**Kick-off: AC servo motor with holding brake, tachogenerator and encoder**

Builders of machine tools and gantry robots need a feed-axis motor that drives a belt or screw directly and holds the axis when power fails. We plan 2,500 a year. It is a mid-priced product, so cost matters, but not above service life.

**Duty**
- 7.2 Nm continuous at standstill, 29 Nm for 0.4 s, and 2,000 W at 3,000 rpm.
- No fan. The existing drive has a 300 V DC bus and gives 18 A continuous and 72 A for 0.4 s.
- Belt pull of 1,000 N at the middle of the shaft end, with a pulley of up to 5 kg. Bearings must last 15,000 hours at that pull and 3,000 rpm.
- With power off, the motor must hold its continuous torque. The drive has a 24 V brake output.

**Fixed interfaces**
- Machine face: 110 j6 pilot, 3.5 mm high; four 11 mm holes on a 165 mm circle, bolted from the motor's side.
- Shaft end: plain, 24 k6 x 50 mm, with an M8 centre thread.
- Power cable: eight-pole plug, MIL-DTL-5015 size 22. It arrives along the top of the motor from the drive end.
- Two signal cables: 12-pole M23 plugs.
- The drive reads three tacho phases at 1.5 V per 1,000 rpm and three commutation signals. The control reads a 5 V incremental encoder with 2,500 lines.

**Room and mass**
- At most 510 mm behind the machine face and 140 mm above the shaft axis, receptacles included.
- Under 22 kg, so that two people can fit it without a hoist.

**Environment**
- Machine hall, 0 to 40 °C, coolant splash: IP65 with all plugs fitted.

Processes and suppliers are open.

**Design reasoning**

## What the belt and the drive ask for

The pull acts 25 mm in front of the machine face. With bearing centres 24 and 246 mm behind it, pull and pulley (1,049 N) load the front bearing with 1,049 x 271 / 222 = 1,280 N, or about 1,310 N with its share of the rotor. A 6206 (19.5 kN) then lasts (19,500 / 1,310)³ = 3,300 million turns, or 18,000 h at 3,000 rpm.

The drive's current sets the winding: 7.2 Nm from 18 A needs 0.40 Nm/A with the magnets hot. Speed sets the other limit, because the induced voltage must stay well under 300 V.

## Filling the length with cheap magnets

| Choice | Taken | Alternative | Why the alternative loses |
|---|---|---|---|
| Magnets | Ferrite, 120 mm stack | Rare earth, about 70 mm stack at 0.65 T in the gap | Saves some 50 mm that the brief doesn't need, for dearer magnets |
| Body | Cross-shaped extrusion | Plain square extrusion | A 139 mm square covers the four mounting holes |
| Brake | Spring-applied, floating disc | Permanent-magnet, armature fixed to the shaft | Heat changes its gap by more than the gap itself |
| Power outlet | Angled box facing forward | Upright receptacle | Its shell ends 92 mm above the axis, leaving 48 mm for plug and cable bend |

The rotor has six poles. Magnets 7 mm thick face a 1 mm magnetic gap, so the gap field is about 0.43 x 7 / 8 = 0.38 T. With 78 turns a phase and two phases conducting, the ideal constant is 312 x 0.38 x 0.12 x 0.041 = 0.58 Nm/A. After skew, slot openings and leakage I count on 0.49 cold and 0.43 hot. At 3,000 rpm that induces 0.49 x 314 = 154 V.

With 72 turns the hot constant would be 0.40, and the drive's 72 A would give 28.8 Nm, just short of the 29 Nm pulse. The six extra turns have their price: wire fills 46% of each lined slot instead of 42%, and the pulse's field against the magnets rises from 290 to 314 kA/m.

Thirty-six slots would make the rotor cog. Skewed slots are awkward to wind, so the skew goes into the rotor: three 40 mm core rings, each turned 3.33° from the next, spread the magnets' edges evenly over one slot pitch of 10°. A pin in the shaft clocks each ring.

A glass-fibre bandage 0.5 mm thick holds the magnets. Each 45 g magnet pulls 0.045 x 0.037 x 314² = 164 N at full speed, which puts about 8 MPa in the bandage. It leaves 0.5 mm to the stator.

## Keeping the stator still in a hot aluminium housing

The 240 sheets are 0.2 mm larger than their 125 mm bore and go into a housing heated to 180 °C. Aluminium grows more than steel, so at 110 °C only 0.07 mm of grip is left. A dog-point screw in a notch clocks the stack and backs up the grip: the 35 Nm of a cold pulse at 61 mm is 574 N on a 4 mm dog, or 46 MPa in shear.

The housing's lobes carry the M6 threads for both end covers. The 18 mm spot faces for the mounting bolts clear the lobes by 4.3 mm.

## One fixed bearing, and everything behind it floats

The flange holds the front bearing, clamped by a retainer, and a shaft circlip holds the inner ring. The rear bearing, a 6205, slides in its seat against a wave spring. Between the bearings the housing outgrows the shaft by 222 x 11.5e-6 x 80 = 0.2 mm when 80 K warm.

At the brake, 260 mm from the fixed bearing, the same sum gives 0.24 mm, more than a brake gap of 0.2 mm. The brake's disc therefore floats on a hexagon hub, and its gap is set inside the bought unit. It holds 10 Nm, 1.4 times the continuous torque.

The shaft sees about 19 MPa of nominal bending at the 24 mm shoulder (26 Nm) and at the front bearing (51 Nm on 30 mm). Tripled by a shoulder or groove, that is 58 MPa, or 89 MPa with the torsion of a 35 Nm pulse (13 MPa, tripled too). C45 bears some 250 MPa in rotating bending.

## Three signals on one shaft

- **Speed:** an AlNiCo ring magnet turns in a small wound stator. It gives 1.8 V per 1,000 rpm, and a trimmer for each phase brings that to 1.5 V.
- **Commutation:** a second ring magnet, behind a steel screen, faces three Hall switches. Their board turns 12° each way in arc slots for timing.
- **Position:** a bought 50 mm encoder is driven through a bellows coupling. A plugged port in the adapter's neck gives a key access to the coupling's rear screw.

Both ring magnets sit on flats in line with the shaft's flat, so the timing starts near its final setting.

## Materials and processes at 2,500 a year

| Pieces | Material | Process | What it asks of the shape |
|---|---|---|---|
| Housing | 6063-T6 | Extruded, sawn, bored | One constant section |
| Flange, rear shield, tacho carrier | A356 | Gravity die cast, machined | Draft, generous sections |
| Adapter, cap, power box | A380 | Die cast, machined | Walls near 3 mm, fins and faces that release |
| Spacer, rotor end plates | 6061-T6 | Turned | Plain rings |
| Shaft | C45 | Turned, hardened at the seal, ground | Steps falling to both ends |
| Rotor rings | Sintered steel | Pressed, sintered, bored | No undercuts along the axis |
| Stator and tacho sheets | M400-50A | Stamped, coated | 600,000 stator sheets a year pay for the die |
| Bearing retainer | S235 | Turned | Flat ring |
| Tacho hub | 11SMnPb30 | Turned | Collar between two seats |
| Clamp ring, magnetic screen | DC01 | Laser cut | Flat |
| Rating plate; labels | 5052-H32; 1050-H14 | Laser cut | Flat blanks |
| Cap gasket | NBR | Die cut | Flat |
| Hall board | FR4 | Etched, soldered | Ring with arc slots |

The rotor core can be solid because the field turns with it.

## Leads and coolant

The phase leads rise from the rear winding head through a bushed hole into the power box. They lie there in a bow, so the receptacle can be wired outside its mouth. Earth has its own screw on a bare pad of the housing. The feedback harness passes a slot in the tacho carrier, and the encoder's leads are long enough for the cap to lift clear before unplugging.

A lip seal closes the shaft. O-rings of 1.5 mm cord, squeezed to 1.15 mm or by 23%, close the round joints. Flat gaskets close cap, box and receptacles, and soft washers seal the four long tie screws.

## Building it from the front, servicing it from the back

1. Shrink the wound stator into the housing; seat the dog screw when it is cold.
2. Build and balance the rotor, fit the flange with its bearing, and guide both into the stator.
3. Close the rear shield, then fit the brake and feedback receptacle.
4. Fit the tacho and Hall board; time and trim them with the shaft driven.
5. Fit coupling, spacer, adapter with encoder, cap and power box.

The encoder comes out without disturbing the brake or bearings.

## Against the brief

| Target | Verdict |
|---|---|
| 7.2 Nm continuous | To be tested: 18 x 0.43 = 7.7 Nm hot |
| 2,000 W at 3,000 rpm | To be tested: needs 6.4 Nm with iron losses added |
| 29 Nm for 0.4 s | To be tested: 72 x 0.43 = 31 Nm hot, 35 cold. The pulse puts 314 kA/m against the magnets. They weaken from 350 at 0 °C, so the pulse must be tested cold too |
| 3,000 rpm on 300 V | Met: 154 V induced and some 13 V across the winding's resistance at 18 A leave over 130 V for its inductance |
| 15,000 h under belt pull | To be tested: 18,000 h by fatigue, but the grease in the sealed bearings must last as long when warm, which has to be worked out from their measured temperature |
| Hold without power | Met: brake rated 10 Nm against 7.2 Nm |
| Machine face, shaft end, plugs | Met: 110 j6 pilot, four 11 mm holes on 165 mm, shaft end 24.002 to 24.015 mm (k6) x 50 with M8, size 22 and M23 receptacles. The lathe alone holds the pilot to -0.010, where j6 allows -0.009, so every pilot is gauged and any flange below -0.009 rejected, at the cost of a little scrap |
| Tacho, commutation and encoder signals | Encoder met (5 V, 2,500 lines); the others to be tested as each motor is set |
| 510 mm long, 140 mm high | Met: 460 and 125 mm |
| Under 22 kg | To be weighed: 19 kg estimated |
| 0 to 40 °C, IP65 | To be tested |
| Mid-priced | Not costed: tooling, castings and bought parts must be priced at 2,500 a year before release |

Weak spots, the first two still open:
- **Heat:** 18 A in three 1 mm strands is 7.6 A/mm², high without a fan. Much of the heat must leave through the machine face. At 7.2 Nm the hot copper alone gives off some 200 W, so the winding's temperature in a 40 °C hall must be worked out, then tested. If it passes the 155 °C of class F, the stack must grow, by some 30 mm at most: 50 mm of length are left, but each 10 mm adds about 0.9 kg to the estimated 19 kg.
- **Stator grip:** with sheets and bore at their loosest, the shrink fit is gone near 110 °C and the dog screw holds alone. The sheets' ±0.055 mm must be narrowed, or their oversize raised, before the die is ordered.
- **Power box:** two of its screws lie under the neck and need a ball-ended key.

design.py (build123d, millimetres) builds the pieces and their assembly, and ends with product, the parts list, where each made piece names the folder of its shop programs. Its other words: bodies: what moves as one, the first standing still; joins: how the copies of a body hold; joints: a tree, each at 0 in the pose drawn; after: joints that move first; holds_by: the pair that keeps a setting, or hand, or load; stops: copies that meet at the end of a range; cables: drawn only; order: each copy with the way it comes from, and how far; show: about six seconds of the product at work; stands: false if it is held, hung or bolted down; mounted: what a wall, door or bench holds; yearly: how many are made in a year; spec: the ratings, loads, sizes and flows of such a product; drives: what moves each axis; tools: tool points with their payload; tolerances: datums, sizes and fits that matter, by piece. Part 1 of 3:

FILE: design.py
"""Brushless AC servo motor, frame 090 B, with holding brake, tachogenerator and incremental encoder."""
from math import asin, cos, degrees, hypot, radians, sin, tan

from build123d import *

# Round pieces have z along the shaft, rearward, and x up; angles count from the top. A profile is (diameter, z[, radius]).

# ---- General sizes
AXIS_HEIGHT = 70
SPIGOT_PLAY = 0.08
NIP = 0.2  # what a clamped ring stands proud of its seat
LEAD_IN = 0.5
O_CORD, O_GROOVE_W, O_GROOVE_DEPTH = 1.5, 2, 1.15
GASKET_T, GASKET_GAP = 1, 0.8  # free and squeezed
PITCH = {2.5: 0.45, 3: 0.5, 4: 0.7, 5: 0.8, 6: 1, 8: 1.25}  # ISO 261 coarse
TAP_DRILL = {2.5: 2.05, 3: 2.5, 4: 3.3, 5: 4.2, 6: 5, 8: 6.8}
CLEARANCE = {2.5: 2.9, 3: 3.4, 4: 4.5, 5: 5.5, 6: 6.6}  # ISO 273 medium
DRILL_POINT = 0.5 / tan(radians(59))
DIAGONALS = (45, 135, 225, 315)

# ---- Flange, IEC 60072 FF165 holes with a 110 j6 pilot
FLANGE_W, FLANGE_T, FLANGE_CORNER, CAST_DRAFT = 140, 17, 10, 1.5
PILOT_D, PILOT_H = 110, 3.5
PILOT_FIT = (-0.009, 0.013)  # under, over: j6; the lathe may stray 0.001 below it, so every pilot is gauged
RECESS_D, RECESS_DEPTH, RECESS_R = 104, 5, 4
MOUNT_CIRCLE, MOUNT_HOLE, SPOT_FACE_D, SPOT_FACE_DEPTH = 165, 11, 18, 0.5
INNER_CIRCLE, INNER_TAP = 130, (8, 10, 12.5)  # a tapped hole is (thread, tapped depth, drilled depth)
LOBE_CIRCLE, LOBE_TAP = 142, (6, 18, 21)
FRONT_ANGLES, REAR_ANGLES = (30, 150, 210, 330), (60, 120, 240, 300)
COUNTERBORE_D, COUNTERBORE_DEPTH = 14, 8
SEAL_D, SEAL_W, SEAL_Z = 52, 7, 5.5  # DIN 3760 A 30 x 52 x 7
SEAL_TRACK_D = 29.9  # 30 h11, hardened and ground; the bearing slips over it
FRONT_BEARING, FRONT_BEARING_Z = (30, 62, 16), 16  # 6206
FRONT_SHOULDER = FRONT_BEARING_Z + FRONT_BEARING[2]
FRONT_BOSS_D, FRONT_BOSS_END, FLANGE_WEB_Z = 82, FRONT_SHOULDER - NIP, 14
SPIGOT_D, SPIGOT_L, SPIGOT_BORE = 126, 6, 115
RETAINER_CIRCLE, RETAINER_ANGLES, RETAINER_TAP = 69, (30, 150, 270), (4, 12, FRONT_BOSS_END - RECESS_DEPTH)
RETAINER_D, RETAINER_BORE, RETAINER_T = 80, 55, 4

# ---- Extruded housing
HOUSING_W, HOUSING_L, LOBE_W, NOTCH_R, EDGE_R = 139, 233, 90, 6, 1
GROOVE_W, GROOVE_DEPTH, GROOVE_FIRST, GROOVE_PITCH, GROOVES = 3, 3, 30, 5.5, 3
HOUSING_BORE, SEAT_L = 124, 7  # as extruded; seats of the spigots
LEAD_HOLE_D, LEAD_HOLE = 13, (-4, 212)  # across, along
EARTH_HOLE, EARTH_TAP, EARTH_PAD_D, EARTH_PAD_DEPTH = (9.3, 212), (4, 8.5, 9), 9, 0.3  # the pad is spot-faced and stays bare
PLATE_W, PLATE_L, PLATE_T, PLATE_AT, RIVET_PITCH = 39, 76, 0.5, (-6, 52), 72
RIVET_D, RIVET_L, PLATE_HOLE, PLATE_CORNER = 2, 4, 2.2, 0.5

# ---- Stator: 36 slots, 6 poles
STATOR_D, STATOR_BORE = 125, 83
SHRINK = 0.2  # the housing is heated to 180 C for it; the grip lasts to 160 C, and 0.07 of it is left at 110 C, good for 1500 Nm
SHEET_FIT = (-0.055, 0.055)  # on the outside of a sheet as blanked
LOCK_AT, LOCK_TAP, LOCK_L, LOCK_W, LOCK_DEPTH = (0, 75), (6, 8, 8), 8, 4.1, 1.6  # the dog clocks the stack as it goes in; under the rating plate
SHEET_T, SHEETS, SLOTS = 0.5, 240, 36
STACK_Z, STACK_L = 75, SHEETS * SHEET_T
TOOTH_W, SLOT_MOUTH, SLOT_FROM, SLOT_TO, LINER_T = 2.8, 2.4, 43.5, 56.5, 0.25  # 39 wires of 1.0 fill 46% of a lined slot
HEAD_D, HEAD_BORE, HEAD_L, CUFF_L, COLLAR_T = 116, 86, 33, 3, 0.5

# ---- Rotor
POLES, MAGNET_ARC, MAGNET_D, CORE_D, CORE_BORE, CORE_RINGS = 6, 52, 81, 67, 35, 3
RING_L, SKEW_STEP = STACK_L / CORE_RINGS, 360 / SLOTS / CORE_RINGS  # the skew of one slot lies in the rotor
END_PLATE_T, BANDAGE_D, GLUE_LINE = 5, 82, 0.05
POLE_RIB_W, POLE_RIB_H, RING_GRIP = 4.4, 2, 0.04  # the ribs place the magnets within 0.25 degrees; the rings are shrunk on
INDEX_PIN_D, INDEX_PIN_L, INDEX_PIN_PROUD, INDEX_PIN_GRIP = 5, 10, 2, 0.02  # ISO 2338; one pin clocks each ring, under a north pole
KEYWAY_W, KEYWAY_R = 5.1, 20
BALANCE_CIRCLE, BALANCE_HOLES, BALANCE_THREAD, BALANCE_L = 60, 12, 5, 8  # a screw takes out 33 g mm; the rotor is balanced to G2.5 in both end plates

# ---- Rear shield
SHIELD_Z = FLANGE_T + HOUSING_L
SHIELD_PLATE_T, COLLAR_D, COLLAR_END, BARREL_D, SHIELD_L = 8, 138, 16, 126, 61
SCALLOP_D = 15
REAR_BEARING, REAR_BEARING_Z, REAR_BOSS_D, REAR_BOSS_H = (25, 52, 15), -11.5, 66, 12  # 6205
WAVE_ROOM, SHIELD_HOLE = 2, 44
BARREL_BORE, BRAKE_SEAT_D, RIB_W = 113, 94, 12
COVER_SPIGOT_D, COVER_SPIGOT_L = 116, 5.5
RIB_RELIEF = 0.3  # the ribs end short of the carrier's spigot, so that it seats on the barrel's rim alone
TIE_CIRCLE, TIE_TAP, CARRIER_ANGLES, CARRIER_TAP = 105, (5, 13, 16), (90, 270), (4, 11, 13.5)
BRAKE_CIRCLE, BRAKE_TAP = 86, (4, SHIELD_PLATE_T, SHIELD_PLATE_T)
BRAKE_SOCKET_R, BRAKE_SOCKET_D, BRAKE_SOCKET_PITCH, BRAKE_SOCKET_L, BRAKE_PLUG_L = 49, 8, 1, 14, 22  # an M8 x 1 panel socket in the bearing wall
FEEDBACK_ANGLE, FEEDBACK_Z, FEEDBACK_FLAT = -26, 33, 61.5
SIDE_LABEL_W, SIDE_LABEL_L, SIDE_LABEL_ANGLE, SIDE_LABEL_Z, LABEL_T = 30, 28, 20, 24, 0.3
SIDE_LABEL_ARC = degrees(2 * SIDE_LABEL_W / BARREL_D)

BRAKE_Z = SHIELD_Z + SHIELD_PLATE_T
BRAKE_D, BRAKE_L, BRAKE_FLANGE_W, BRAKE_FLANGE_T, BRAKE_BORE = 78, 26, 80, 5, 40  # the flange gives its M4 screws 1.25 d to stretch in
ARMATURE_T, BRAKE_GAP, DISC_D, DISC_T, COUNTERPLATE_T = 5, 0.2, 63, 4, 3
PILLAR_CIRCLE, PILLAR_D, PILLAR_ANGLES = 70, 5, (60, 180, 300)
DISC_Z = BRAKE_Z + BRAKE_L + BRAKE_GAP + ARMATURE_T
BRAKE_HUB_Z, BRAKE_HUB_L, BRAKE_HUB_AF, DISC_PLAY = 276, 20, 32, 0.05
KEY_W, KEY_L, KEYSEAT_DEPTH, KEY_Z = 6, 16, 3.5, BRAKE_HUB_Z + BRAKE_HUB_L / 2  # DIN 6885 A 6 x 6 x 16
KEYSEAT_W, KEYSEAT_L = KEY_W - 0.03, KEY_L + 0.2  # P9

# ---- Tachogenerator and commutation sensor
CARRIER_Z, CARRIER_RIM = SHIELD_Z + SHIELD_L, 4.5
CARRIER_END = CARRIER_RIM + COVER_SPIGOT_L
TACHO_D, TACHO_BORE, TACHO_SHEETS, TACHO_SLOTS = 70, 41, 20, 18
TACHO_SHEET_T, TACHO_TOOTH, TACHO_MOUTH, TACHO_FROM, TACHO_TO = 0.5, 3, 2, 22.5, 30.5
TACHO_L, TACHO_HEAD_D, TACHO_HEAD_BORE, TACHO_HEAD_L = TACHO_SHEETS * TACHO_SHEET_T, 63, 44, 5
TACHO_LINER_T, TACHO_CUFF_L = 0.25, 1.5
TACHO_PIN_D, TACHO_PIN_L, TACHO_PIN_ANGLE, TACHO_PIN_SEAT = 3, 8, 200, 3.1  # ISO 2338, half in the stack and half in the carrier
TACHO_FLOOR = CARRIER_END + NIP - TACHO_L
TACHO_Z = CARRIER_Z + TACHO_FLOOR
HARNESS_R, WINDOW_W, WINDOW_L, HARNESS_D = 49.5, 9, 22, 4.4  # the window passes the nine-way plug
TACHO_PLAY, SCREEN_BORE = 0.1, 26.2
CLAMP_D, CLAMP_BORE, CLAMP_T = 87, 66, 1.5
POST_CIRCLE, POST_ANGLES, POST_L, POST_TAP = 77, (20, 140, 260), 12, (3, 7.5, 9.5)
RING_MAGNET_D, HUB_SEAT_D, HUB_COLLAR_D, HUB_BORE = 40, 26, 32, 16
TACHO_MAGNET_L, HUB_COLLAR_L, SCREEN_T, POSITION_MAGNET_L = 8, 7, 1, 4
HUB_Z, HUB_L = TACHO_Z + 1, TACHO_MAGNET_L + HUB_COLLAR_L + SCREEN_T + POSITION_MAGNET_L
HUB_SCREW_Z = TACHO_MAGNET_L + HUB_COLLAR_L / 2
HUB_FLAT_R = 12  # both ring magnets are magnetised to the flat of their bore
BOARD_D, BOARD_HOLE, BOARD_T, HALL_R = 87, 22, 1.6, 16.5
TIMING_ARC, TIMING_SLOT_W = 12, 3.2  # the board turns so far each way, to time the Hall switches
BOARD_Z = TACHO_Z + TACHO_L + CLAMP_T + POST_L
SOCKET_R, SOCKET_PITCH, SOCKET_H, TACHO_SOCKET_ANGLE = 33, 2, 8, 109  # JST PH

# ---- Spacer, adapter and cap
SPACER_Z, SPACER_D, SPACER_L = CARRIER_Z + CARRIER_RIM, 123, 34.5
ADAPTER_Z = SPACER_Z + SPACER_L
ADAPTER_FLANGE_D, ADAPTER_FLANGE_T, ADAPTER_ROOT_D, ADAPTER_NECK_D, ADAPTER_L = 120, 5.5, 95, 93, 49
BAND_D, BAND_Z = 91, 42.5
ADAPTER_SPIGOT_L = 10  # it centres before the encoder's shaft meets the coupling
ADAPTER_RIBS, ADAPTER_RIB_R, ADAPTER_RIB_END, FIN_ROOT_W, FIN_TIP_W = 12, 55.5, 34, 3, 1.6
ADAPTER_BORE, ADAPTER_WALL, ADAPTER_RING_BORE, CORE_DRAFT = 89, 3.5, 108, 2
CAP_PILOT_D, CAP_PILOT_BORE, CAP_PILOT_H = 60, 53, 4
PORT_ANGLE, PORT_TAP = 5, (5, 9, 9)
SEALING_RING = (7.9, 5.7, 1)  # DIN 7603 A, under the tie screws, whose holes lie inside the O-rings
CAP_Z, CAP_ANGLE = ADAPTER_Z + ADAPTER_L + GASKET_GAP, 22.5
CAP_FLANGE_D, CAP_FLANGE_T, CAP_ROOT_D, CAP_END_D, CAP_L, CAP_END_R = 90, 5, 64, 60, 60, 2.5
CAP_CIRCLE, CAP_TAP, CAP_BOSS_D, CAP_BOSS_L = 79, (4, 8.5, 10.5), 9, 10
CAP_FIN_STEP, CAP_FIN_R, CAP_FIN_END = 30, 44.3, 55
PAD_FIN_ANGLE = 35  # the fins beside the pad leave room for the steel of the die
CAP_BORE, CAP_WALL, CAP_SEAT_L = 58.6, 3, 4
PAD_W, PAD_END_R, PAD_SLOPE, PAD_FROM_END, PAD_T, PAD_FLOOR_R = 28.5, 27.5, 15, 18.5, 5.5, 37
END_LABEL_L, END_LABEL_W, LABEL_CORNER, CAP_GASKET_BORE = 30, 9, 1, CAP_PILOT_D + 1

# ---- Encoder and coupling
ENCODER_Z = ADAPTER_Z + ADAPTER_L
ENCODER_D, ENCODER_L, ENCODER_PILOT, ENCODER_SHAFT, ENCODER_REACH = 50, 26, 30, 6, 10  # the cap is too slim for a 58 mm encoder
ENCODER_CIRCLE, ENCODER_ANGLES, ENCODER_SOCKET_R = 40, (65, 185, 305), -12.5
COUPLING_D, COUPLING_L, COUPLING_HUB = 20, 25, 7
COUPLING_Z = ADAPTER_Z + BAND_Z + COUPLING_HUB / 2 - COUPLING_L
COUPLING_SLIT, COUPLING_SCREW_Y, COUPLING_SCREW_SEAT = 0.8, 6.8, 3  # each hub is slit, with a screw across the slit
COUPLING_SCREWS = (COUPLING_HUB / 2, COUPLING_L - COUPLING_HUB / 2)
COUPLING_ANGLE = PORT_ANGLE - degrees(asin(2 * COUPLING_SCREW_Y / ADAPTER_NECK_D))  # there the rear screw lies in line with the port

# ---- Shaft: end 24 k6 x 50 to DIN 748, centre hole DIN 332 DS M8
SHAFT_END_D, SHAFT_END_L, CENTRE_TAP, CENTRE_CONE_D = 24.008, 50, (8, 19, 25), 12.2
SHAFT_END_FIT = (-0.006, 0.007)  # the end is drawn in the middle of k6, 24.002 to 24.015
SHAFT_COLLAR_D, SHAFT_NECK_D, BRAKE_BORE_D, TAIL_D, STUB_D = 39, 31, 20, 14, 8
BEARING_GRIP, CORE_GRIP, SLIP, FLAT_DEPTH = 0.01, 0.06, 0.02, 0.5
SHAFT_TAIL = COUPLING_Z + COUPLING_HUB
FRONT_CLIP, BRAKE_CLIP = (30, 28.6, 1.5, 1.6), (20, 19, 1.2, 1.3)  # DIN 471: shaft, groove, ring, groove width

# ---- Power box; its faces take the MIL-DTL-5015 size 22 flange pattern
BOX_AT, BOX_FLANGE, BOX_CORNER, BOX_HOLES, BOX_BASE_T, BOX_DRAFT = 209, 41, 4, 31.75, 6.5, 1
BOX_W, BOX_H, BOX_REAR, BOX_COLUMN, BOX_SCALLOP = 35, 52, 18, -12.5, 4.5
BOX_FACE, BOX_FACE_T, BOX_AXIS_H, BOX_NECK_D, BOX_NECK_H = -27.5, 8, 34, 34.8, 31
BOX_EDGE_R, BOX_LIP_R = 2, 1
BOX_ROOM, BOX_ROOM_Y, BOX_BORE = (28, 24.5, 11), 2.8, 28
BOX_SEAT_D, BOX_SEAT_DEPTH = 32.5, 6.5  # for the 31.75 rear barrel of a size 22 receptacle
BOX_TAP, BOX_FACE_TAP = (3, 6, 7), (3, 5.2, 6.2)

# ---- Receptacles: thread, length before the flange, threaded length, flange, its thickness, hole square, screw, tail diameter and length
POWER = dict(d=34.9, long=18.5, threaded=16, flange=BOX_FLANGE, t=3, holes=BOX_HOLES, screw=3, tail=31.75, back=7)  # 1 3/8-18 UNEF
SIGNAL = dict(d=23, long=18, threaded=9, flange=26, t=2.5, holes=19.8, screw=2.5, tail=18, back=5.5)  # M23 x 1
SIGNAL_HOLE, SIGNAL_TAP, INSERT_FACE, INSERT_SUNK, PIN_TAIL = 19, (2.5, 3.4, 4.1), 6, 0.8, 2  # the screw holes are blind
SHELL_WALL = 1.8
INSERT_SEAL_T, INSERT_SEAL_GRIP = 2, 0.3  # the rubber face of the power insert, and how tight it is in the shell and on each pin


def polar(r, angle, z=0):
    return (r * cos(radians(angle)), r * sin(radians(angle)), z)


def around(circle, angles, z=0):
    return [polar(circle / 2, a, z) for a in angles]


def square(side):
    return [(i * side / 2, j * side / 2) for i in (1, -1) for j in (1, -1)]


def drafted(length, angle):
    return length * tan(radians(angle))


POWER_PIN_ANGLES, POWER_PIN_D, EARTH_PIN = [90 + k * 360 / 7 for k in range(7)], 2.4, 5
POWER_PINS = [polar(8, a)[:2] for a in POWER_PIN_ANGLES] + [(0, 0)]
SIGNAL_PINS = [polar(6.3, k * 40)[:2] for k in range(9)] + [polar(2.4, 60 + k * 120)[:2] for k in range(3)]


def figure(points, plane=Plane.XY):
    """A closed outline through (u, v), with a corner radius where a third number stands."""
    with BuildSketch(plane) as sketch:
        with BuildLine():
            Polyline([p[:2] for p in points], close=True)
        make_face()
        for u, v, radius in (p for p in points if len(p) == 3):
            fillet(sketch.vertices().sort_by_distance((u, v, 0))[0], radius)
    return sketch.sketch


def half_section(profile):
    return figure([(d / 2, *rest) for d, *rest in profile], Plane.XZ)


def ring(bore, outside, start, end, edge=0):
    """The profile of a plain ring, with its edges broken."""
    if not edge:
        return [(bore, start), (outside, start), (outside, end), (bore, end)]
    return [(bore, start + edge), (bore + 2 * edge, start), (outside - 2 * edge, start), (outside, start + edge),
            (outside, end - edge), (outside - 2 * edge, end), (bore + 2 * edge, end), (bore, end - edge)]


def tapped(thread, depth, drilled):
    """A tapped hole that runs down from the origin and ends in the drill's point."""
    core = TAP_DRILL[thread]
    steps = [(core, -depth), (core, -drilled)] if drilled > depth else []
    with BuildPart() as hole:
        revolve(half_section([(0, 0), (thread, 0), (thread, -depth), *steps, (0, -drilled - DRILL_POINT * core * bool(steps))]), Axis.Z)
    return hole.part


def o_groove(d, middle):
    return ring(d - 2 * O_GROOVE_DEPTH, d + 1, middle - O_GROOVE_W / 2, middle + O_GROOVE_W / 2)


def spigot(d, root, tip):
    """From the shoulder to the chamfered tip."""
    d -= SPIGOT_PLAY
    return [(d, root), (d, tip - LEAD_IN * (1 if tip > root else -1)), (d - 2 * LEAD_IN, tip)]


def mouth(d, face, floor, lead=LEAD_IN):
    """A bore from its chamfered mouth to its floor."""
    return [(d + 2 * lead, face), (d, face + lead * (1 if floor > face else -1)), (d, floor)]


def radial(angle, r, z):
    """A plane that faces outward from the axis, with its y along the shaft."""
    return Plane(polar(r, angle, z), x_dir=polar(1, angle + 90), z_dir=polar(1, angle))


def housing_top(across, along):
    return radial(0, HOUSING_W / 2, along).location * Location((across, 0, 0))


def cross_outline():
    """The four lobes of the housing with the notches between them."""
    with BuildSketch() as sketch:
        Rectangle(HOUSING_W, LOBE_W)
        Rectangle(LOBE_W, HOUSING_W)
        Circle(HOUSING_W / 2 - 0.2)
        fillet([v for v in sketch.vertices() if hypot(v.X, v.Y) < HOUSING_W / 2], NOTCH_R)
        fillet([v for v in sketch.vertices() if hypot(v.X, v.Y) > hypot(HOUSING_W, LOBE_W) / 2 - 0.1], EDGE_R)
    return sketch.sketch


def fin(inner, root_r, tip_r, start, end):
    """A drafted cooling fin on +x that falls from root_r to tip_r."""
    with BuildPart() as part:
        for z, r, width in ((start, root_r, FIN_ROOT_W), (end, tip_r, FIN_TIP_W)):
            with BuildSketch(Plane.XY.offset(z)):
                with Locations(((inner + r) / 2, 0)):
                    Rectangle(r - inner, width)
        loft(ruled=True)
    return part.part


# ---- Flange
FLANGE_FRONT_BORE = [(RECESS_D + 2 * LEAD_IN, -PILOT_H), (RECESS_D, LEAD_IN - PILOT_H), (RECESS_D, RECESS_DEPTH, RECESS_R),
                     (SEAL_D + 3, RECESS_DEPTH), (SEAL_D, RECESS_DEPTH + 1), (SEAL_D, SEAL_Z + SEAL_W), (SEAL_D - 5, SEAL_Z + SEAL_W)]
FLANGE_REAR_BORE = [*mouth(FRONT_BEARING[1], FRONT_BOSS_END, FRONT_BEARING_Z), (RETAINER_BORE, FRONT_BEARING_Z),
                    (RETAINER_BORE, FRONT_BEARING_Z - 1.5), (SEAL_D - 5, FRONT_BEARING_Z - 1.5)]
FLANGE_PILOT = [(PILOT_D, 0), (PILOT_D, LEAD_IN - PILOT_H), (PILOT_D - 2 * LEAD_IN, -PILOT_H)]
FLANGE_SPIGOT = spigot(SPIGOT_D, FLANGE_T, FLANGE_T + SPIGOT_L)
FLANGE_GROOVE_Z = FLANGE_T + SPIGOT_L / 2
FLANGE_HOLLOW = [(FRONT_BOSS_D, FRONT_BOSS_END), (FRONT_BOSS_D + 2, FLANGE_WEB_Z, 3), (SPIGOT_BORE - 1, FLANGE_WEB_Z, 3),
                 (SPIGOT_BORE, FLANGE_T + SPIGOT_L), (SPIGOT_BORE, FRONT_BOSS_END)]  # as cast


def make_flange():
    with BuildPart() as part:
        with BuildSketch():
            RectangleRounded(FLANGE_W, FLANGE_W, FLANGE_CORNER)
        extrude(amount=FLANGE_T, taper=CAST_DRAFT)
        revolve(half_section([(0, 0), *FLANGE_PILOT, (0, -PILOT_H)]), Axis.Z)
        revolve(half_section([(0, FLANGE_T), *FLANGE_SPIGOT, (SPIGOT_BORE - 2, FLANGE_T + SPIGOT_L), (SPIGOT_BORE - 2, FRONT_BOSS_END), (0, FRONT_BOSS_END)]), Axis.Z)
        revolve(half_section(FLANGE_HOLLOW), Axis.Z, mode=Mode.SUBTRACT)
        revolve(half_section([(0, -PILOT_H), *FLANGE_FRONT_BORE, *FLANGE_REAR_BORE[::-1], (0, FRONT_BOSS_END)]), Axis.Z, mode=Mode.SUBTRACT)
        revolve(half_section(o_groove(SPIGOT_D, FLANGE_GROOVE_Z)), Axis.Z, mode=Mode.SUBTRACT)
        with Locations(around(MOUNT_CIRCLE, DIAGONALS)):
            Hole(MOUNT_HOLE / 2)
        with Locations(around(MOUNT_CIRCLE, DIAGONALS, FLANGE_T)):
            Hole(SPOT_FACE_D / 2, SPOT_FACE_DEPTH)
        with Locations([Location(p, (180, 0, 0)) for p in around(LOBE_CIRCLE, FRONT_ANGLES + REAR_ANGLES)]):
            CounterBoreHole(CLEARANCE[6] / 2, COUNTERBORE_D / 2, COUNTERBORE_DEPTH)
        with Locations([Location(p, (180, 0, 0)) for p in around(INNER_CIRCLE, DIAGONALS)]):
            add(tapped(*INNER_TAP), mode=Mode.SUBTRACT)
        with Locations(around(RETAINER_CIRCLE, RETAINER_ANGLES, FRONT_BOSS_END)):
            add(tapped(*RETAINER_TAP), mode=Mode.SUBTRACT)
    return part.part


RETAINER = ring(RETAINER_BORE, RETAINER_D, 0, RETAINER_T, LEAD_IN)


def make_bearing_retainer():
    with BuildPart() as part:
        revolve(half_section(RETAINER), Axis.Z)
        with Locations(around(RETAINER_CIRCLE, RETAINER_ANGLES)):
            Hole(CLEARANCE[4] / 2)
    return part.part


# ---- Housing
STOP_Z = STACK_Z - FLANGE_T
HOUSING_FRONT_BORE = [*mouth(SPIGOT_D, 0, SEAT_L), (HOUSING_BORE, SEAT_L)]
HOUSING_STOP = [(HOUSING_BORE, STOP_Z - 1.5), (STATOR_D, STOP_Z)]  # the stack stops on this ramp
HOUSING_REAR_BORE = [*mouth(SPIGOT_D, HOUSING_L, HOUSING_L - SEAT_L), (STATOR_D, HOUSING_L - SEAT_L - 1.5)]
BOX_SCREWS = [(u, BOX_AT + v) for u, v in square(BOX_HOLES)]
RIVETS = [(PLATE_AT[0], PLATE_AT[1] + k * RIVET_PITCH / 2) for k in (-1, 1)]


def housing_section():
    """The extrusion as it leaves the die."""
    with BuildSketch() as sketch:
        add(cross_outline())
        with PolarLocations(HOUSING_W / 2, 4):
            with Locations([(0, side * (GROOVE_FIRST + k * GROOVE_PITCH)) for side in (1, -1) for k in range(GROOVES)]):
                RectangleRounded(2 * GROOVE_DEPTH, GROOVE_W, 1, mode=Mode.SUBTRACT)
        fillet([v for v in sketch.vertices() if max(abs(v.X), abs(v.Y)) > HOUSING_W / 2 - 0.01 and min(abs(v.X), abs(v.Y)) < LOBE_W / 2 - EDGE_R - 0.1], 0.5)
        Circle(HOUSING_BORE / 2, mode=Mode.SUBTRACT)
    return sketch.sketch


def make_housing():
    with BuildPart() as part:
        extrude(housing_section(), HOUSING_L, dir=(0, 0, 1))
        revolve(half_section([(0, 0), *HOUSING_FRONT_BORE, *HOUSING_STOP, *HOUSING_REAR_BORE[::-1], (0, HOUSING_L)]), Axis.Z, mode=Mode.SUBTRACT)
        with Locations([Location(p, (180, 0, 0)) for p in around(LOBE_CIRCLE, FRONT_ANGLES)] + [Location(p) for p in around(LOBE_CIRCLE, REAR_ANGLES, HOUSING_L)]):
            add(tapped(*LOBE_TAP), mode=Mode.SUBTRACT)
        with Locations([housing_top(*p) for p in BOX_SCREWS]):
            add(tapped(*BOX_TAP), mode=Mode.SUBTRACT)
        with Locations(housing_top(*EARTH_HOLE)):
            add(tapped(*EARTH_TAP), mode=Mode.SUBTRACT)
            Hole(EARTH_PAD_D / 2, EARTH_PAD_DEPTH)
        with Locations(housing_top(*LOCK_AT)):
            add(tapped(*LOCK_TAP), mode=Mode.SUBTRACT)
        with Locations(housing_top(*LEAD_HOLE)):
            Hole(LEAD_HOLE_D / 2, 12)
        with Locations([housing_top(*p) for p in RIVETS]):
            Hole(RIVET_D / 2, RIVET_L + 0.5)
    return part.part


def make_rating_plate():
    with BuildPart() as part:
        with BuildSketch():
            RectangleRounded(PLATE_W, PLATE_L, PLATE_CORNER)
            with GridLocations(0, RIVET_PITCH, 1, 2):
                Circle(PLATE_HOLE / 2, mode=Mode.SUBTRACT)
        extrude(amount=PLATE_T)
    return part.part


# ---- Stator
def slot_outline(tooth, opening, inner, outer, bore, count):
    """One semi-closed slot on +x between teeth of even width."""
    half = [r * tan(radians(180 / count)) - tooth / 2 / cos(radians(180 / count)) for r in (inner, outer)]
    side = [(bore / 2 - 1, opening / 2), (inner - 1, opening / 2), (inner, half[0]), (outer, half[1], 1.2)]
    return [(u, -v, *r) for u, v, *r in side] + side[::-1]


def slot_fill(slot, inset):
    """What lies in a slot, so far from its walls."""
    (inner, narrow), (outer, wide, radius) = slot[5], slot[4]
    side = [(inner + inset, narrow - inset), (outer - inset - radius * 0.7, wide - inset - 0.1), (outer - inset, wide - inset - radius * 0.7)]
    return [(u, -v) for u, v in side] + side[::-1]


STATOR_SLOT = slot_outline(TOOTH_W, SLOT_MOUTH, SLOT_FROM, SLOT_TO, STATOR_BORE, SLOTS)
TACHO_SLOT = slot_outline(TACHO_TOOTH, TACHO_MOUTH, TACHO_FROM, TACHO_TO, TACHO_BORE, TACHO_SLOTS)
LOCK_FLOOR = STATOR_D / 2 - LOCK_DEPTH


def notch_outline(outside, floor, width):
    """The notch on +x that clocks a stack."""
    return [(floor, -width / 2, 0.5), (outside / 2 + 1, -width / 2), (outside / 2 + 1, width / 2), (floor, width / 2, 0.5)]


def slot_angles(count):
    """A tooth lies on +x, under the notch."""
    return [(k + 0.5) * 360 / count for k in range(count)]


def slots(outline, count):
    with BuildSketch() as sketch:
        with Locations([Rotation(0, 0, a) for a in slot_angles(count)]):
            add(figure(outline))
    return sketch.sketch


LOCK_NOTCH = notch_outline(STATOR_D, LOCK_FLOOR, LOCK_W)
TACHO_NOTCH = notch_outline(TACHO_D, (TACHO_D - TACHO_PIN_SEAT) / 2, TACHO_PIN_SEAT)


def lamination(outside, bore, slot, count, thickness, notch):
    with BuildPart() as part:
        with BuildSketch():
            Circle(outside / 2)
            Circle(bore / 2, mode=Mode.SUBTRACT)
            add(slots(slot, count), mode=Mode.SUBTRACT)
            add(figure(notch), mode=Mode.SUBTRACT)
        extrude(amount=thickness)
    return part.part


def make_stator_lamination():
    return lamination(STATOR_D + SHRINK, STATOR_BORE, STATOR_SLOT, SLOTS, SHEET_T, LOCK_NOTCH)


def make_tacho_lamination():
    return lamination(TACHO_D - TACHO_PLAY, TACHO_BORE, TACHO_SLOT, TACHO_SLOTS, TACHO_SHEET_T, TACHO_NOTCH)


def winding(slot, count, stack, cuff, head_bore, head_d, head_l, inset):
    """The coil sides in the slots, and the two laced heads that join them."""
    with BuildPart() as part:
        with BuildSketch(Plane.XY.offset(-cuff)):
            add(slots(slot_fill(slot, inset), count))
        extrude(amount=stack + 2 * cuff)
        crown = (head_d - head_bore) / 7
        for near, far in ((-cuff, -head_l), (stack + cuff, stack + head_l)):
            revolve(half_section([(head_bore, near), (head_d, near), (head_d, far, crown), (head_bore, far, crown)]), Axis.Z)
    return part.part


def make_stator_winding():
    return winding(STATOR_SLOT, SLOTS, STACK_L, CUFF_L, HEAD_BORE, HEAD_D, HEAD_L, LINER_T)


def make_tacho_winding():
    return winding(TACHO_SLOT, TACHO_SLOTS, TACHO_L, TACHO_CUFF_L, TACHO_HEAD_BORE, TACHO_HEAD_D, TACHO_HEAD_L, TACHO_LINER_T)


def insulation(slot, count, stack, cuff, head_bore, head_d, thickness):
    """The liners, closed by their wedges, with the collars that join their cuffs"""
    with BuildPart() as part:
        with BuildSketch(Plane.XY.offset(-cuff)):
            add(slots(slot_fill(slot, 0.02), count))
        extrude(amount=stack + 2 * cuff)
        for start in (-COLLAR_T, stack):
            revolve(half_section(ring(head_bore, head_d, start, start + COLLAR_T)), Axis.Z)
        with BuildSketch(Plane.XY.offset(-cuff)):
            add(slots(slot_fill(slot, thickness), count))
        extrude(amount=stack + 2 * cuff, mode=Mode.SUBTRACT)
    return part.part


def make_slot_insulation():
    return insulation(STATOR_SLOT, SLOTS, STACK_L, CUFF_L, HEAD_BORE, HEAD_D, LINER_T)


def make_tacho_insulation():
    return insulation(TACHO_SLOT, TACHO_SLOTS, TACHO_L, TACHO_CUFF_L, TACHO_HEAD_BORE, TACHO_HEAD_D, TACHO_LINER_T)


# ---- Shaft and rotor
CORE_FROM, CORE_TO = STACK_Z - END_PLATE_T, STACK_Z + STACK_L + END_PLATE_T
REAR_SHOULDER, BRAKE_CLIP_Z = SHIELD_Z + REAR_BEARING_Z, BRAKE_HUB_Z + BRAKE_HUB_L


def step(d, start, end, lead=LEAD_IN):
    """A seat from its shoulder to its chamfered end."""
    return [(d, start), (d, end - lead * (1 if end > start else -1)), (d - 2 * lead, end)]


TRACK_END = FRONT_BEARING_Z - FRONT_CLIP[3]
SHAFT_FRONT = [*step(SHAFT_COLLAR_D, CORE_FROM, FRONT_SHOULDER, 1), (FRONT_BEARING[0] + BEARING_GRIP, FRONT_SHOULDER),
               (FRONT_BEARING[0] + BEARING_GRIP, FRONT_BEARING_Z), *step(SEAL_TRACK_D, TRACK_END, 0, 1), *step(SHAFT_END_D, 0, -SHAFT_END_L, 1.5)]
SHAFT_REAR = [*step(CORE_BORE + CORE_GRIP, CORE_FROM, CORE_TO + 2, 1), *step(SHAFT_NECK_D, CORE_TO + 2, REAR_SHOULDER),
              *step(REAR_BEARING[0] + BEARING_GRIP, REAR_SHOULDER, BRAKE_HUB_Z), *step(BRAKE_BORE_D - SLIP, BRAKE_HUB_Z, HUB_Z),
              *step(HUB_BORE - SLIP, HUB_Z, HUB_Z + HUB_L + 1), *step(TAIL_D, HUB_Z + HUB_L + 1, COUPLING_Z), *step(STUB_D - SLIP, COUPLING_Z, SHAFT_TAIL)]
SHAFT_GROOVES = [(FRONT_CLIP[1], TRACK_END, FRONT_BEARING_Z), (BRAKE_CLIP[1], BRAKE_CLIP_Z, BRAKE_CLIP_Z + BRAKE_CLIP[3])]
SHAFT_FLAT = radial(0, HUB_BORE / 2 - FLAT_DEPTH, HUB_Z + HUB_SCREW_Z)  # under the tacho hub's set screw, in line with the middle ring's north pole
FLAT_W, TAIL_CENTRE_D = 6, 4
RING_PLACES = [(STACK_Z + k * RING_L, (k - 1) * SKEW_STEP) for k in range(CORE_RINGS)]  # z, angle
INDEX_HOLES = [radial(angle, CORE_BORE / 2, z + RING_L / 2) for z, angle in RING_PLACES]
INDEX_HOLE_D, INDEX_HOLE_DEPTH = INDEX_PIN_D - INDEX_PIN_GRIP, INDEX_PIN_L - INDEX_PIN_PROUD + 1


def make_shaft():
    with BuildPart() as part:
        revolve(half_section([(0, -SHAFT_END_L), *SHAFT_FRONT[::-1], *SHAFT_REAR, (TAIL_CENTRE_D, SHAFT_TAIL),
                              (0, SHAFT_TAIL - TAIL_CENTRE_D / 2 / tan(radians(30)))]), Axis.Z)
        for d, start, end in SHAFT_GROOVES:
            revolve(half_section(ring(d, SHAFT_COLLAR_D, start, end)), Axis.Z, mode=Mode.SUBTRACT)
        with Locations(Location((0, 0, -SHAFT_END_L), (180, 0, 0))):
            add(tapped(*CENTRE_TAP), mode=Mode.SUBTRACT)
        revolve(half_section([(0, -SHAFT_END_L), (CENTRE_CONE_D, -SHAFT_END_L), (0, CENTRE_CONE_D / 2 / tan(radians(30)) - SHAFT_END_L)]), Axis.Z, mode=Mode.SUBTRACT)
        with BuildSketch(radial(0, BRAKE_BORE_D / 2 - KEYSEAT_DEPTH, KEY_Z)):
            SlotOverall(KEYSEAT_L, KEYSEAT_W, rotation=90)
        extrude(amount=KEY_W, mode=Mode.SUBTRACT)
        with BuildSketch(SHAFT_FLAT):
            Rectangle(HUB_BORE, FLAT_W)
        extrude(amount=2, mode=Mode.SUBTRACT)
        with Locations(INDEX_HOLES):
            add(turned([(0, 1), (INDEX_HOLE_D, 1), (INDEX_HOLE_D, -INDEX_HOLE_DEPTH), (0, -INDEX_HOLE_DEPTH - DRILL_POINT * INDEX_HOLE_D)]), mode=Mode.SUBTRACT)
    return part.part


RING_BORE = CORE_BORE + CORE_GRIP - RING_GRIP
RING_HOLE = [*mouth(RING_BORE, RING_L, LEAD_IN), (RING_BORE + 2 * LEAD_IN, 0)]
END_PLATE = ring(CORE_BORE, MAGNET_D, 0, END_PLATE_T, LEAD_IN)
BALANCE_ANGLES = [k * 360 / BALANCE_HOLES for k in range(BALANCE_HOLES)]


def turned(profile):
    with BuildPart() as part:
        revolve(half_section(profile), Axis.Z)
    return part.part


def ring_outline():
    """The core with a rib between each two poles."""
    with BuildSketch() as sketch:
        Circle(CORE_D / 2)
        with PolarLocations(CORE_D / 2, POLES, start_angle=180 / POLES):
            RectangleRounded(2 * POLE_RIB_H, POLE_RIB_W, 0.5)
    return sketch.sketch


def ring_keyways():
    """Two, so that the ring is in balance and fits either way round."""
    with BuildSketch() as sketch:
        RectangleRounded(2 * KEYWAY_R, KEYWAY_W, 0.5)
    return sketch.sketch


def make_rotor_ring():
    with BuildPart() as part:
        extrude(ring_outline(), RING_L, dir=(0, 0, 1))
        revolve(half_section([(0, RING_L), *RING_HOLE, (0, 0)]), Axis.Z, mode=Mode.SUBTRACT)
        extrude(ring_keyways(), RING_L, dir=(0, 0, 1), mode=Mode.SUBTRACT)
    return part.part


def make_rotor_end_plate():
    with BuildPart() as part:
        revolve(half_section(END_PLATE), Axis.Z)
        with Locations(around(BALANCE_CIRCLE, BALANCE_ANGLES, END_PLATE_T)):
            add(tapped(BALANCE_THREAD, END_PLATE_T, END_PLATE_T), mode=Mode.SUBTRACT)
    return part.part


def make_magnet():
    with BuildPart() as part:
        revolve(half_section(ring(CORE_D + 2 * GLUE_LINE, MAGNET_D, 0.1, RING_L - 0.1)), Axis.Z, MAGNET_ARC)
    return part.part


# ---- Rear shield
REAR_SEAT_END = REAR_BEARING_Z + REAR_BEARING[2] + WAVE_ROOM
SHIELD_SPIGOT = spigot(SPIGOT_D, 0, -SPIGOT_L)
SHIELD_BARREL = [(COLLAR_D, SHIELD_PLATE_T), (COLLAR_D, COLLAR_END - 1), (COLLAR_D - 2, COLLAR_END), (BARREL_D, COLLAR_END, 1.5),
                 (BARREL_D, SHIELD_L - 0.3), (BARREL_D - 0.6, SHIELD_L)]
SHIELD_FRONT_BORE = [*mouth(REAR_BEARING[1] + SLIP, -REAR_BOSS_H, REAR_SEAT_END), (SHIELD_HOLE, REAR_SEAT_END)]
RIB_END = SHIELD_L - COVER_SPIGOT_L - RIB_RELIEF
SHIELD_REAR_BORE = [*mouth(COVER_SPIGOT_D, SHIELD_L, RIB_END), (BRAKE_SEAT_D, RIB_END), (BRAKE_SEAT_D, SHIELD_PLATE_T), (SHIELD_HOLE, SHIELD_PLATE_T)]
SHIELD_HOLLOW = [(REAR_BOSS_D, -REAR_BOSS_H), (REAR_BOSS_D + 1.5, 0, 3), (SPIGOT_BORE - 1, 0, 2), (SPIGOT_BORE, -SPIGOT_L), (SPIGOT_BORE, -REAR_BOSS_H)]  # as cast
SHIELD_FLOOR = SHIELD_PLATE_T + 1
FEEDBACK_SEAT = radial(FEEDBACK_ANGLE, FEEDBACK_FLAT, FEEDBACK_Z)
FEEDBACK_SEAT_L = SIGNAL["flange"] + 1


def shield_room(top=SHIELD_L):
    """The cored inside of the barrel, between six ribs for the screws"""
    with BuildPart() as part:
        bore = lambda z: BARREL_BORE - 2 * drafted(SHIELD_L - z, CAST_DRAFT)
        revolve(half_section([(0, SHIELD_FLOOR), (bore(SHIELD_FLOOR), SHIELD_FLOOR, 3), (bore(top), top), (0, top)]), Axis.Z)
        with BuildSketch(Plane.XY.offset(SHIELD_PLATE_T)):
            with Locations([Location(polar(BRAKE_SEAT_D / 2 + 8.5, a), a) for a in DIAGONALS + CARRIER_ANGLES]):
                RectangleRounded(22, RIB_W + 2.5, 5)
        extrude(amount=RIB_END + 1 - SHIELD_PLATE_T, taper=CAST_DRAFT, mode=Mode.SUBTRACT)
    return part.part


def make_rear_shield():
    with BuildPart() as part:
        extrude(cross_outline(), SHIELD_PLATE_T, dir=(0, 0, 1), taper=CAST_DRAFT)
        revolve(half_section([(0, SHIELD_PLATE_T), *SHIELD_BARREL, (0, SHIELD_L)]), Axis.Z)
        revolve(half_section([(0, 0), *SHIELD_SPIGOT, (SPIGOT_BORE - 2, -SPIGOT_L), (SPIGOT_BORE - 2, -REAR_BOSS_H), (0, -REAR_BOSS_H)]), Axis.Z)
        revolve(half_section(SHIELD_HOLLOW), Axis.Z, mode=Mode.SUBTRACT)
        add(shield_room(), mode=Mode.SUBTRACT)
        revolve(half_section([(0, -REAR_BOSS_H), *SHIELD_FRONT_BORE, *SHIELD_REAR_BORE[::-1], (0, SHIELD_L)]), Axis.Z, mode=Mode.SUBTRACT)
        revolve(half_section(o_groove(SPIGOT_D, -SPIGOT_L / 2)), Axis.Z, mode=Mode.SUBTRACT)
        with Locations(around(LOBE_CIRCLE, REAR_ANGLES, COLLAR_END + 2)):
            CounterBoreHole(CLEARANCE[6] / 2, SCALLOP_D / 2, COLLAR_END + 2 - SHIELD_PLATE_T)
        for circle, angles, z, tap in ((TIE_CIRCLE, DIAGONALS, RIB_END, TIE_TAP), (TIE_CIRCLE, CARRIER_ANGLES, RIB_END, CARRIER_TAP),
                                       (BRAKE_CIRCLE, DIAGONALS, SHIELD_PLATE_T, BRAKE_TAP)):
            with Locations(around(circle, angles, z)):
                add(tapped(*tap), mode=Mode.SUBTRACT)
        with Locations((BRAKE_SOCKET_R, 0, SHIELD_PLATE_T)):
            Hole(BRAKE_SOCKET_D / 2, 12)
        with BuildSketch(FEEDBACK_SEAT):
            Rectangle(40, FEEDBACK_SEAT_L)
        extrude(amount=3, mode=Mode.SUBTRACT)
        with Locations(FEEDBACK_SEAT):
            Hole(SIGNAL_HOLE / 2, 9)
            with Locations(square(SIGNAL["holes"])):
                add(tapped(*SIGNAL_TAP), mode=Mode.SUBTRACT)
    return part.part


def make_side_label():
    with BuildPart() as part:
        revolve(half_section(ring(BARREL_D, BARREL_D + 2 * LABEL_T, 0, SIDE_LABEL_L)), Axis.Z, SIDE_LABEL_ARC)
    return part.part


# ---- Tachogenerator
CARRIER_FRONT = [(BARREL_D, CARRIER_RIM - 0.8), (BARREL_D, 0.3), (BARREL_D - 0.6, 0), *spigot(COVER_SPIGOT_D, 0, -COVER_SPIGOT_L)]
CARRIER_REAR = [(BARREL_D - 1.6, CARRIER_RIM), *spigot(COVER_SPIGOT_D, CARRIER_RIM, CARRIER_END)]
CARRIER_BORE = [*mouth(TACHO_D, CARRIER_END, TACHO_FLOOR), (CLAMP_BORE, TACHO_FLOOR), (CLAMP_BORE, -COVER_SPIGOT_L)]
CARRIER_GROOVES = (-COVER_SPIGOT_L / 2, CARRIER_RIM + COVER_SPIGOT_L / 2)
WINDOW = Location(polar(HARNESS_R, FEEDBACK_ANGLE), FEEDBACK_ANGLE)


def make_tacho_carrier():
    with BuildPart() as part:
        revolve(half_section([*CARRIER_FRONT[::-1], *CARRIER_REAR, *CARRIER_BORE]), Axis.Z)
        for z in CARRIER_GROOVES:
            revolve(half_section(o_groove(COVER_SPIGOT_D, z)), Axis.Z, mode=Mode.SUBTRACT)
        for d, angles in ((CLEARANCE[5], DIAGONALS), (CLEARANCE[4], CARRIER_ANGLES)):
            with Locations(around(TIE_CIRCLE, angles)):
                Hole(d / 2)
        with BuildSketch():
            with Locations(WINDOW):
                SlotOverall(WINDOW_L, WINDOW_W, rotation=90)
        extrude(amount=CARRIER_END, both=True, mode=Mode.SUBTRACT)
        with Locations(polar(TACHO_D / 2, TACHO_PIN_ANGLE, CARRIER_END)):
            Hole(TACHO_PIN_SEAT / 2, CARRIER_END - TACHO_FLOOR)
        with Locations(around(POST_CIRCLE, POST_ANGLES, CARRIER_END)):
            add(tapped(*POST_TAP), mode=Mode.SUBTRACT)
    return part.part


def flat_ring(outside, bore, thickness, holes=(), hole_d=0):
    with BuildPart() as part:
        with BuildSketch():
            Circle(outside / 2)
            Circle(bore / 2, mode=Mode.SUBTRACT)
            if holes:
                with Locations(holes):
                    Circle(hole_d / 2, mode=Mode.SUBTRACT)
        extrude(amount=thickness)
    return part.part


def make_tacho_clamp_ring():
    return flat_ring(CLAMP_D, CLAMP_BORE, CLAMP_T, around(POST_CIRCLE, POST_ANGLES), CLEARANCE[3])


def make_magnetic_screen():
    return flat_ring(RING_MAGNET_D, SCREEN_BORE, SCREEN_T)


def make_hall_board():
    with BuildPart() as part:
        with BuildSketch():
            Circle(BOARD_D / 2)
            Circle(BOARD_HOLE / 2, mode=Mode.SUBTRACT)
            for angle in POST_ANGLES:
                SlotArc(Edge.make_circle(POST_CIRCLE / 2, start_angle=angle - TIMING_ARC, end_angle=angle + TIMING_ARC), TIMING_SLOT_W, mode=Mode.SUBTRACT)
        extrude(amount=BOARD_T)
    return part.part


HUB_FRONT = [(HUB_COLLAR_D, TACHO_MAGNET_L), *step(HUB_SEAT_D - 2 * GLUE_LINE, TACHO_MAGNET_L, 0)]
HUB_REAR = [(HUB_COLLAR_D, TACHO_MAGNET_L + HUB_COLLAR_L), *step(HUB_SEAT_D - 2 * GLUE_LINE, TACHO_MAGNET_L + HUB_COLLAR_L, HUB_L)]
HUB_HOLE = [*mouth(HUB_BORE, HUB_L, LEAD_IN), (HUB_BORE + 2 * LEAD_IN, 0)]
HUB_SEATS = [(0, TACHO_MAGNET_L), (TACHO_MAGNET_L + HUB_COLLAR_L, HUB_L)]

def make_tacho_hub():
    with BuildPart() as part:
        revolve(half_section([*HUB_FRONT[::-1], *HUB_REAR, *HUB_HOLE]), Axis.Z)
        with Locations(radial(0, HUB_COLLAR_D / 2, HUB_SCREW_Z)):
            add(tapped(4, 10, 10), mode=Mode.SUBTRACT)
        for start, end in HUB_SEATS:
            with BuildSketch(radial(0, HUB_FLAT_R, (start + end) / 2)):
                Rectangle(HUB_SEAT_D, end - start)
            extrude(amount=2, mode=Mode.SUBTRACT)
    return part.part


# ---- Spacer, adapter and cap
SPACER = ring(COVER_SPIGOT_D, SPACER_D, 0, SPACER_L, LEAD_IN)


def make_spacer():
    return turned(SPACER)


ADAPTER_FRONT = [(ADAPTER_FLANGE_D, ADAPTER_FLANGE_T), (ADAPTER_FLANGE_D, LEAD_IN), (ADAPTER_FLANGE_D - 2 * LEAD_IN, 0), *spigot(COVER_SPIGOT_D, 0, -ADAPTER_SPIGOT_L)]
ADAPTER_REAR = [(ADAPTER_NECK_D, BAND_Z), *step(BAND_D, BAND_Z, ADAPTER_L, 0.3), *spigot(CAP_PILOT_D, ADAPTER_L, ADAPTER_L + CAP_PILOT_H)]
ADAPTER_SEAT = [*mouth(CAP_PILOT_BORE, ADAPTER_L + CAP_PILOT_H, ADAPTER_L), *mouth(ENCODER_PILOT, ADAPTER_L, ADAPTER_L - ADAPTER_WALL, 0.3)]
ADAPTER_BODY = [(ADAPTER_ROOT_D, ADAPTER_FLANGE_T, 1)]
ADAPTER_CEILING = ADAPTER_L - ADAPTER_WALL
CAP_SCREW_ANGLES = [CAP_ANGLE + a for a in DIAGONALS]
PORT = Plane(polar(ADAPTER_NECK_D / 2, PORT_ANGLE, BAND_Z), x_dir=polar(1, COUPLING_ANGLE + 90), z_dir=polar(1, COUPLING_ANGLE))


def adapter_ribs():
    with BuildPart() as part:
        with PolarLocations(0, ADAPTER_RIBS):
            add(fin(ADAPTER_BORE / 2, ADAPTER_RIB_R, ADAPTER_NECK_D / 2 - 0.3, ADAPTER_FLANGE_T, ADAPTER_RIB_END))
    return part.part


def adapter_room(start=-ADAPTER_SPIGOT_L):
    """The cored inside, with bosses for the cap's screws and for the plug"""
    with BuildPart() as part:
        revolve(half_section([(0, start), (ADAPTER_RING_BORE + 2 * drafted(-start, 5), start), (ADAPTER_RING_BORE, 0, 1), (ADAPTER_BORE, 0, 1.5),
                              (ADAPTER_BORE - 2 * drafted(ADAPTER_CEILING, CORE_DRAFT), ADAPTER_CEILING, 1.5), (0, ADAPTER_CEILING)]), Axis.Z)
        with BuildSketch(Plane.XY.offset(ADAPTER_CEILING + 1)):
            with Locations([Location(polar(CAP_CIRCLE / 2 + 3, a), a) for a in CAP_SCREW_ANGLES] + [Location(polar(CAP_CIRCLE / 2 + 7.5, PORT_ANGLE), PORT_ANGLE)]):
                SlotOverall(CAP_BOSS_D + 7, CAP_BOSS_D + 1)
        extrude(amount=-CAP_BOSS_L - 1, taper=3, mode=Mode.SUBTRACT)
    return part.part


def make_adapter():
    with BuildPart() as part:
        revolve(half_section([(0, -ADAPTER_SPIGOT_L), *ADAPTER_FRONT[::-1], *ADAPTER_BODY, *ADAPTER_REAR, *ADAPTER_SEAT, (0, ADAPTER_CEILING)]), Axis.Z)
        add(adapter_ribs())
        add(adapter_room(), mode=Mode.SUBTRACT)
        revolve(half_section(o_groove(COVER_SPIGOT_D, -COVER_SPIGOT_L / 2)), Axis.Z, mode=Mode.SUBTRACT)
        with Locations(around(TIE_CIRCLE, DIAGONALS)):
            Hole(CLEARANCE[5] / 2, ADAPTER_SPIGOT_L + 1)
        with Locations(around(ENCODER_CIRCLE, ENCODER_ANGLES, ADAPTER_L)):
            Hole(CLEARANCE[3] / 2, ADAPTER_WALL + 1)
        with Locations(around(CAP_CIRCLE, CAP_SCREW_ANGLES, ADAPTER_L)):
            add(tapped(*CAP_TAP), mode=Mode.SUBTRACT)
        with Locations(PORT):  # a straight key reaches the coupling's rear screw through it
            add(tapped(*PORT_TAP), mode=Mode.SUBTRACT)
            Hole(PORT_TAP[0] / 2, 1)
    return part.part


CAP_RIM = [(CAP_FLANGE_D, CAP_FLANGE_T), (CAP_FLANGE_D, 0.3), (CAP_FLANGE_D - 0.6, 0)]
CAP_SEAT = [*mouth(CAP_PILOT_D, 0, CAP_SEAT_L), (CAP_BORE - 1, CAP_SEAT_L)]
PAD = Plane((PAD_END_R + PAD_FROM_END * sin(radians(PAD_SLOPE)), 0, CAP_L - PAD_FROM_END * cos(radians(PAD_SLOPE))),
            x_dir=(0, 1, 0), z_dir=(cos(radians(PAD_SLOPE)), 0, sin(radians(PAD_SLOPE))))


def cap_body():
    """The cup with its fins and the sloping pad of the receptacle, from the back of the flange on."""
    with BuildPart() as part:
        with BuildSketch(Plane.XY.offset(CAP_FLANGE_T)):
            with Locations((CAP_FIN_R / 2, 0)):
                Rectangle(CAP_FIN_R - 2, PAD_W)
        extrude(amount=CAP_L - CAP_FLANGE_T, taper=0.8)
        with BuildSketch(Plane.XY.offset(CAP_FLANGE_T)):
            with Locations([(PAD_FLOOR_R + 10, side * (PAD_W - FIN_ROOT_W) / 4) for side in (1, -1)]):
                RectangleRounded(20, (PAD_W - 3 * FIN_ROOT_W) / 2, 1)
        extrude(amount=CAP_L / 2, taper=-1, mode=Mode.SUBTRACT)
        revolve(half_section([(0, CAP_FLANGE_T), (CAP_ROOT_D, CAP_FLANGE_T), (CAP_END_D, CAP_L, CAP_END_R), (0, CAP_L)]), Axis.Z)
        with Locations([Rotation(0, 0, a) for a in (PAD_FIN_ANGLE, *range(2 * CAP_FIN_STEP, 360 - CAP_FIN_STEP, CAP_FIN_STEP), -PAD_FIN_ANGLE)]):
            add(fin(CAP_END_D / 2 - 1, CAP_FIN_R, CAP_END_D / 2 - 0.2, CAP_FLANGE_T, CAP_FIN_END))
        split(bisect_by=PAD, keep=Keep.BOTTOM)
    return part.part


def cap_room(start=0):
    """The cored inside, which follows the pad"""
    with BuildPart() as part:
        top = CAP_L - CAP_WALL
        bore = lambda z: CAP_BORE - 2 * drafted(z, CORE_DRAFT)
        revolve(half_section([(0, start), (bore(start), start), (bore(top), top, 1.5), (0, top)]), Axis.Z)
        with BuildSketch(Plane.XY.offset(start)):
            with Locations(((PAD_FLOOR_R - CAP_WALL) / 2, 0)):
                RectangleRounded(PAD_FLOOR_R - CAP_WALL + 2 * drafted(-start, 1), PAD_W - 4.5 + 2 * drafted(-start, 1), 2)
        extrude(amount=top - start - 2, taper=1)
        split(bisect_by=PAD.offset(-PAD_T), keep=Keep.BOTTOM)
    return part.part


def make_cap():
    with BuildPart() as part:
        revolve(half_section([(0, CAP_FLANGE_T), *CAP_RIM, (0, 0)]), Axis.Z)
        add(cap_body())
        add(cap_room(), mode=Mode.SUBTRACT)
        revolve(half_section([(0, 0), *CAP_SEAT, (0, CAP_SEAT_L)]), Axis.Z, mode=Mode.SUBTRACT)
        with Locations(around(CAP_CIRCLE, DIAGONALS)):
            Hole(CLEARANCE[4] / 2, CAP_FLANGE_T + 1)
        with Locations(PAD):
            Hole(SIGNAL_HOLE / 2, 9)
            with Locations(square(SIGNAL["holes"])):
                add(tapped(*SIGNAL_TAP), mode=Mode.SUBTRACT)
    return part.part


def make_cap_gasket():
    return flat_ring(CAP_FLANGE_D, CAP_GASKET_BORE, GASKET_T, around(CAP_CIRCLE, DIAGONALS), CLEARANCE[4])


def make_end_label():
    with BuildPart() as part:
        with BuildSketch():
            RectangleRounded(END_LABEL_W, END_LABEL_L, LABEL_CORNER)
        extrude(amount=LABEL_T)
    return part.part


# ---- Power box: it stands on z = 0 and faces -y
BOX_MOUTH = Plane((0, BOX_FACE, BOX_AXIS_H), x_dir=(1, 0, 0), z_dir=(0, -1, 0))


def box_body(stock=0):
    """The outside, drafted both ways from x = 0, with stock on the two joint faces."""
    half, back = BOX_FLANGE / 2, BOX_FACE + BOX_FACE_T
    with BuildPart() as column:
        extrude(figure([(BOX_COLUMN, 1), (BOX_REAR, 1), (BOX_REAR, BOX_H, BOX_EDGE_R + 1), (BOX_FACE + 1, BOX_H), (BOX_FACE + 1, BOX_NECK_H),
                        (BOX_COLUMN, BOX_NECK_H)], Plane.YZ), BOX_W / 2, both=True, taper=BOX_DRAFT)
        fillet([e for e in column.edges() if abs(e.center().X) > BOX_W / 2 - 0.01 and (e.center().Z > BOX_H - 3 or e.center().Y > BOX_REAR - 1)], BOX_EDGE_R)
        with BuildSketch(Plane.XY.offset(BOX_BASE_T - 1)):
            with Locations([(side * (BOX_HOLES / 2 + 5), BOX_HOLES / 2 + 5) for side in (1, -1)]):
                RectangleRounded(10 + 2 * BOX_SCALLOP, 10 + 2 * BOX_SCALLOP, BOX_SCALLOP)
        extrude(amount=BOX_H, mode=Mode.SUBTRACT)
        lips = [e for e in column.edges(Select.LAST).filter_by(Axis.Z, tolerance=2) if e.length > BOX_H / 2]
        fillet([e for e in lips if abs(e.center().X) > BOX_W / 2 - 0.01 or e.center().Y > BOX_REAR - 1], BOX_LIP_R)
    with BuildPart() as base:
        extrude(figure([(-half, -stock - 1), (half, -stock - 1), (half, BOX_BASE_T), (-half, BOX_BASE_T)], Plane.YZ), half, both=True, taper=BOX_DRAFT)
        split(bisect_by=Plane.XY.offset(-stock))
        fillet([e for e in base.edges().filter_by(Axis.Z) if abs(e.center().X) > 1], BOX_CORNER)
    with BuildPart() as face:
        extrude(figure([(BOX_FACE - stock - 1, BOX_AXIS_H - half), (back, BOX_AXIS_H - half), (back, BOX_AXIS_H + half),
                        (BOX_FACE - stock - 1, BOX_AXIS_H + half)], Plane.YZ), half, both=True, taper=BOX_DRAFT)
        split(bisect_by=BOX_MOUTH.offset(stock), keep=Keep.BOTTOM)
        fillet([e for e in face.edges().filter_by(Axis.Y) if abs(e.center().X) > 1], BOX_CORNER)
    with BuildPart() as part:
        add([column.part, base.part, face.part])
        with BuildSketch(BOX_MOUTH.offset(-1)):
            Circle(BOX_NECK_D / 2)
        extrude(amount=BOX_FACE - BOX_COLUMN)
    return part.part


def box_rooms(stock=0):
    """The upright and the level passage that the two slides core"""
    with BuildPart() as upright:
        with BuildSketch(Plane.XY.offset(-stock)):
            with Locations((0, BOX_ROOM_Y)):
                RectangleRounded(*BOX_ROOM)
        extrude(amount=BOX_H - 3 + stock, taper=BOX_DRAFT)
    with BuildPart() as level:
        with BuildSketch(BOX_MOUTH.offset(stock)):
            r = BOX_BORE / 2 + drafted(stock, CORE_DRAFT)
            add(figure([(-r, -r, r - 1), (r, -r, r - 1), (r, r, 6), (-r, r, 6)]))
        extrude(amount=BOX_FACE - BOX_ROOM_Y - stock, taper=CORE_DRAFT)
    return upright.part, level.part
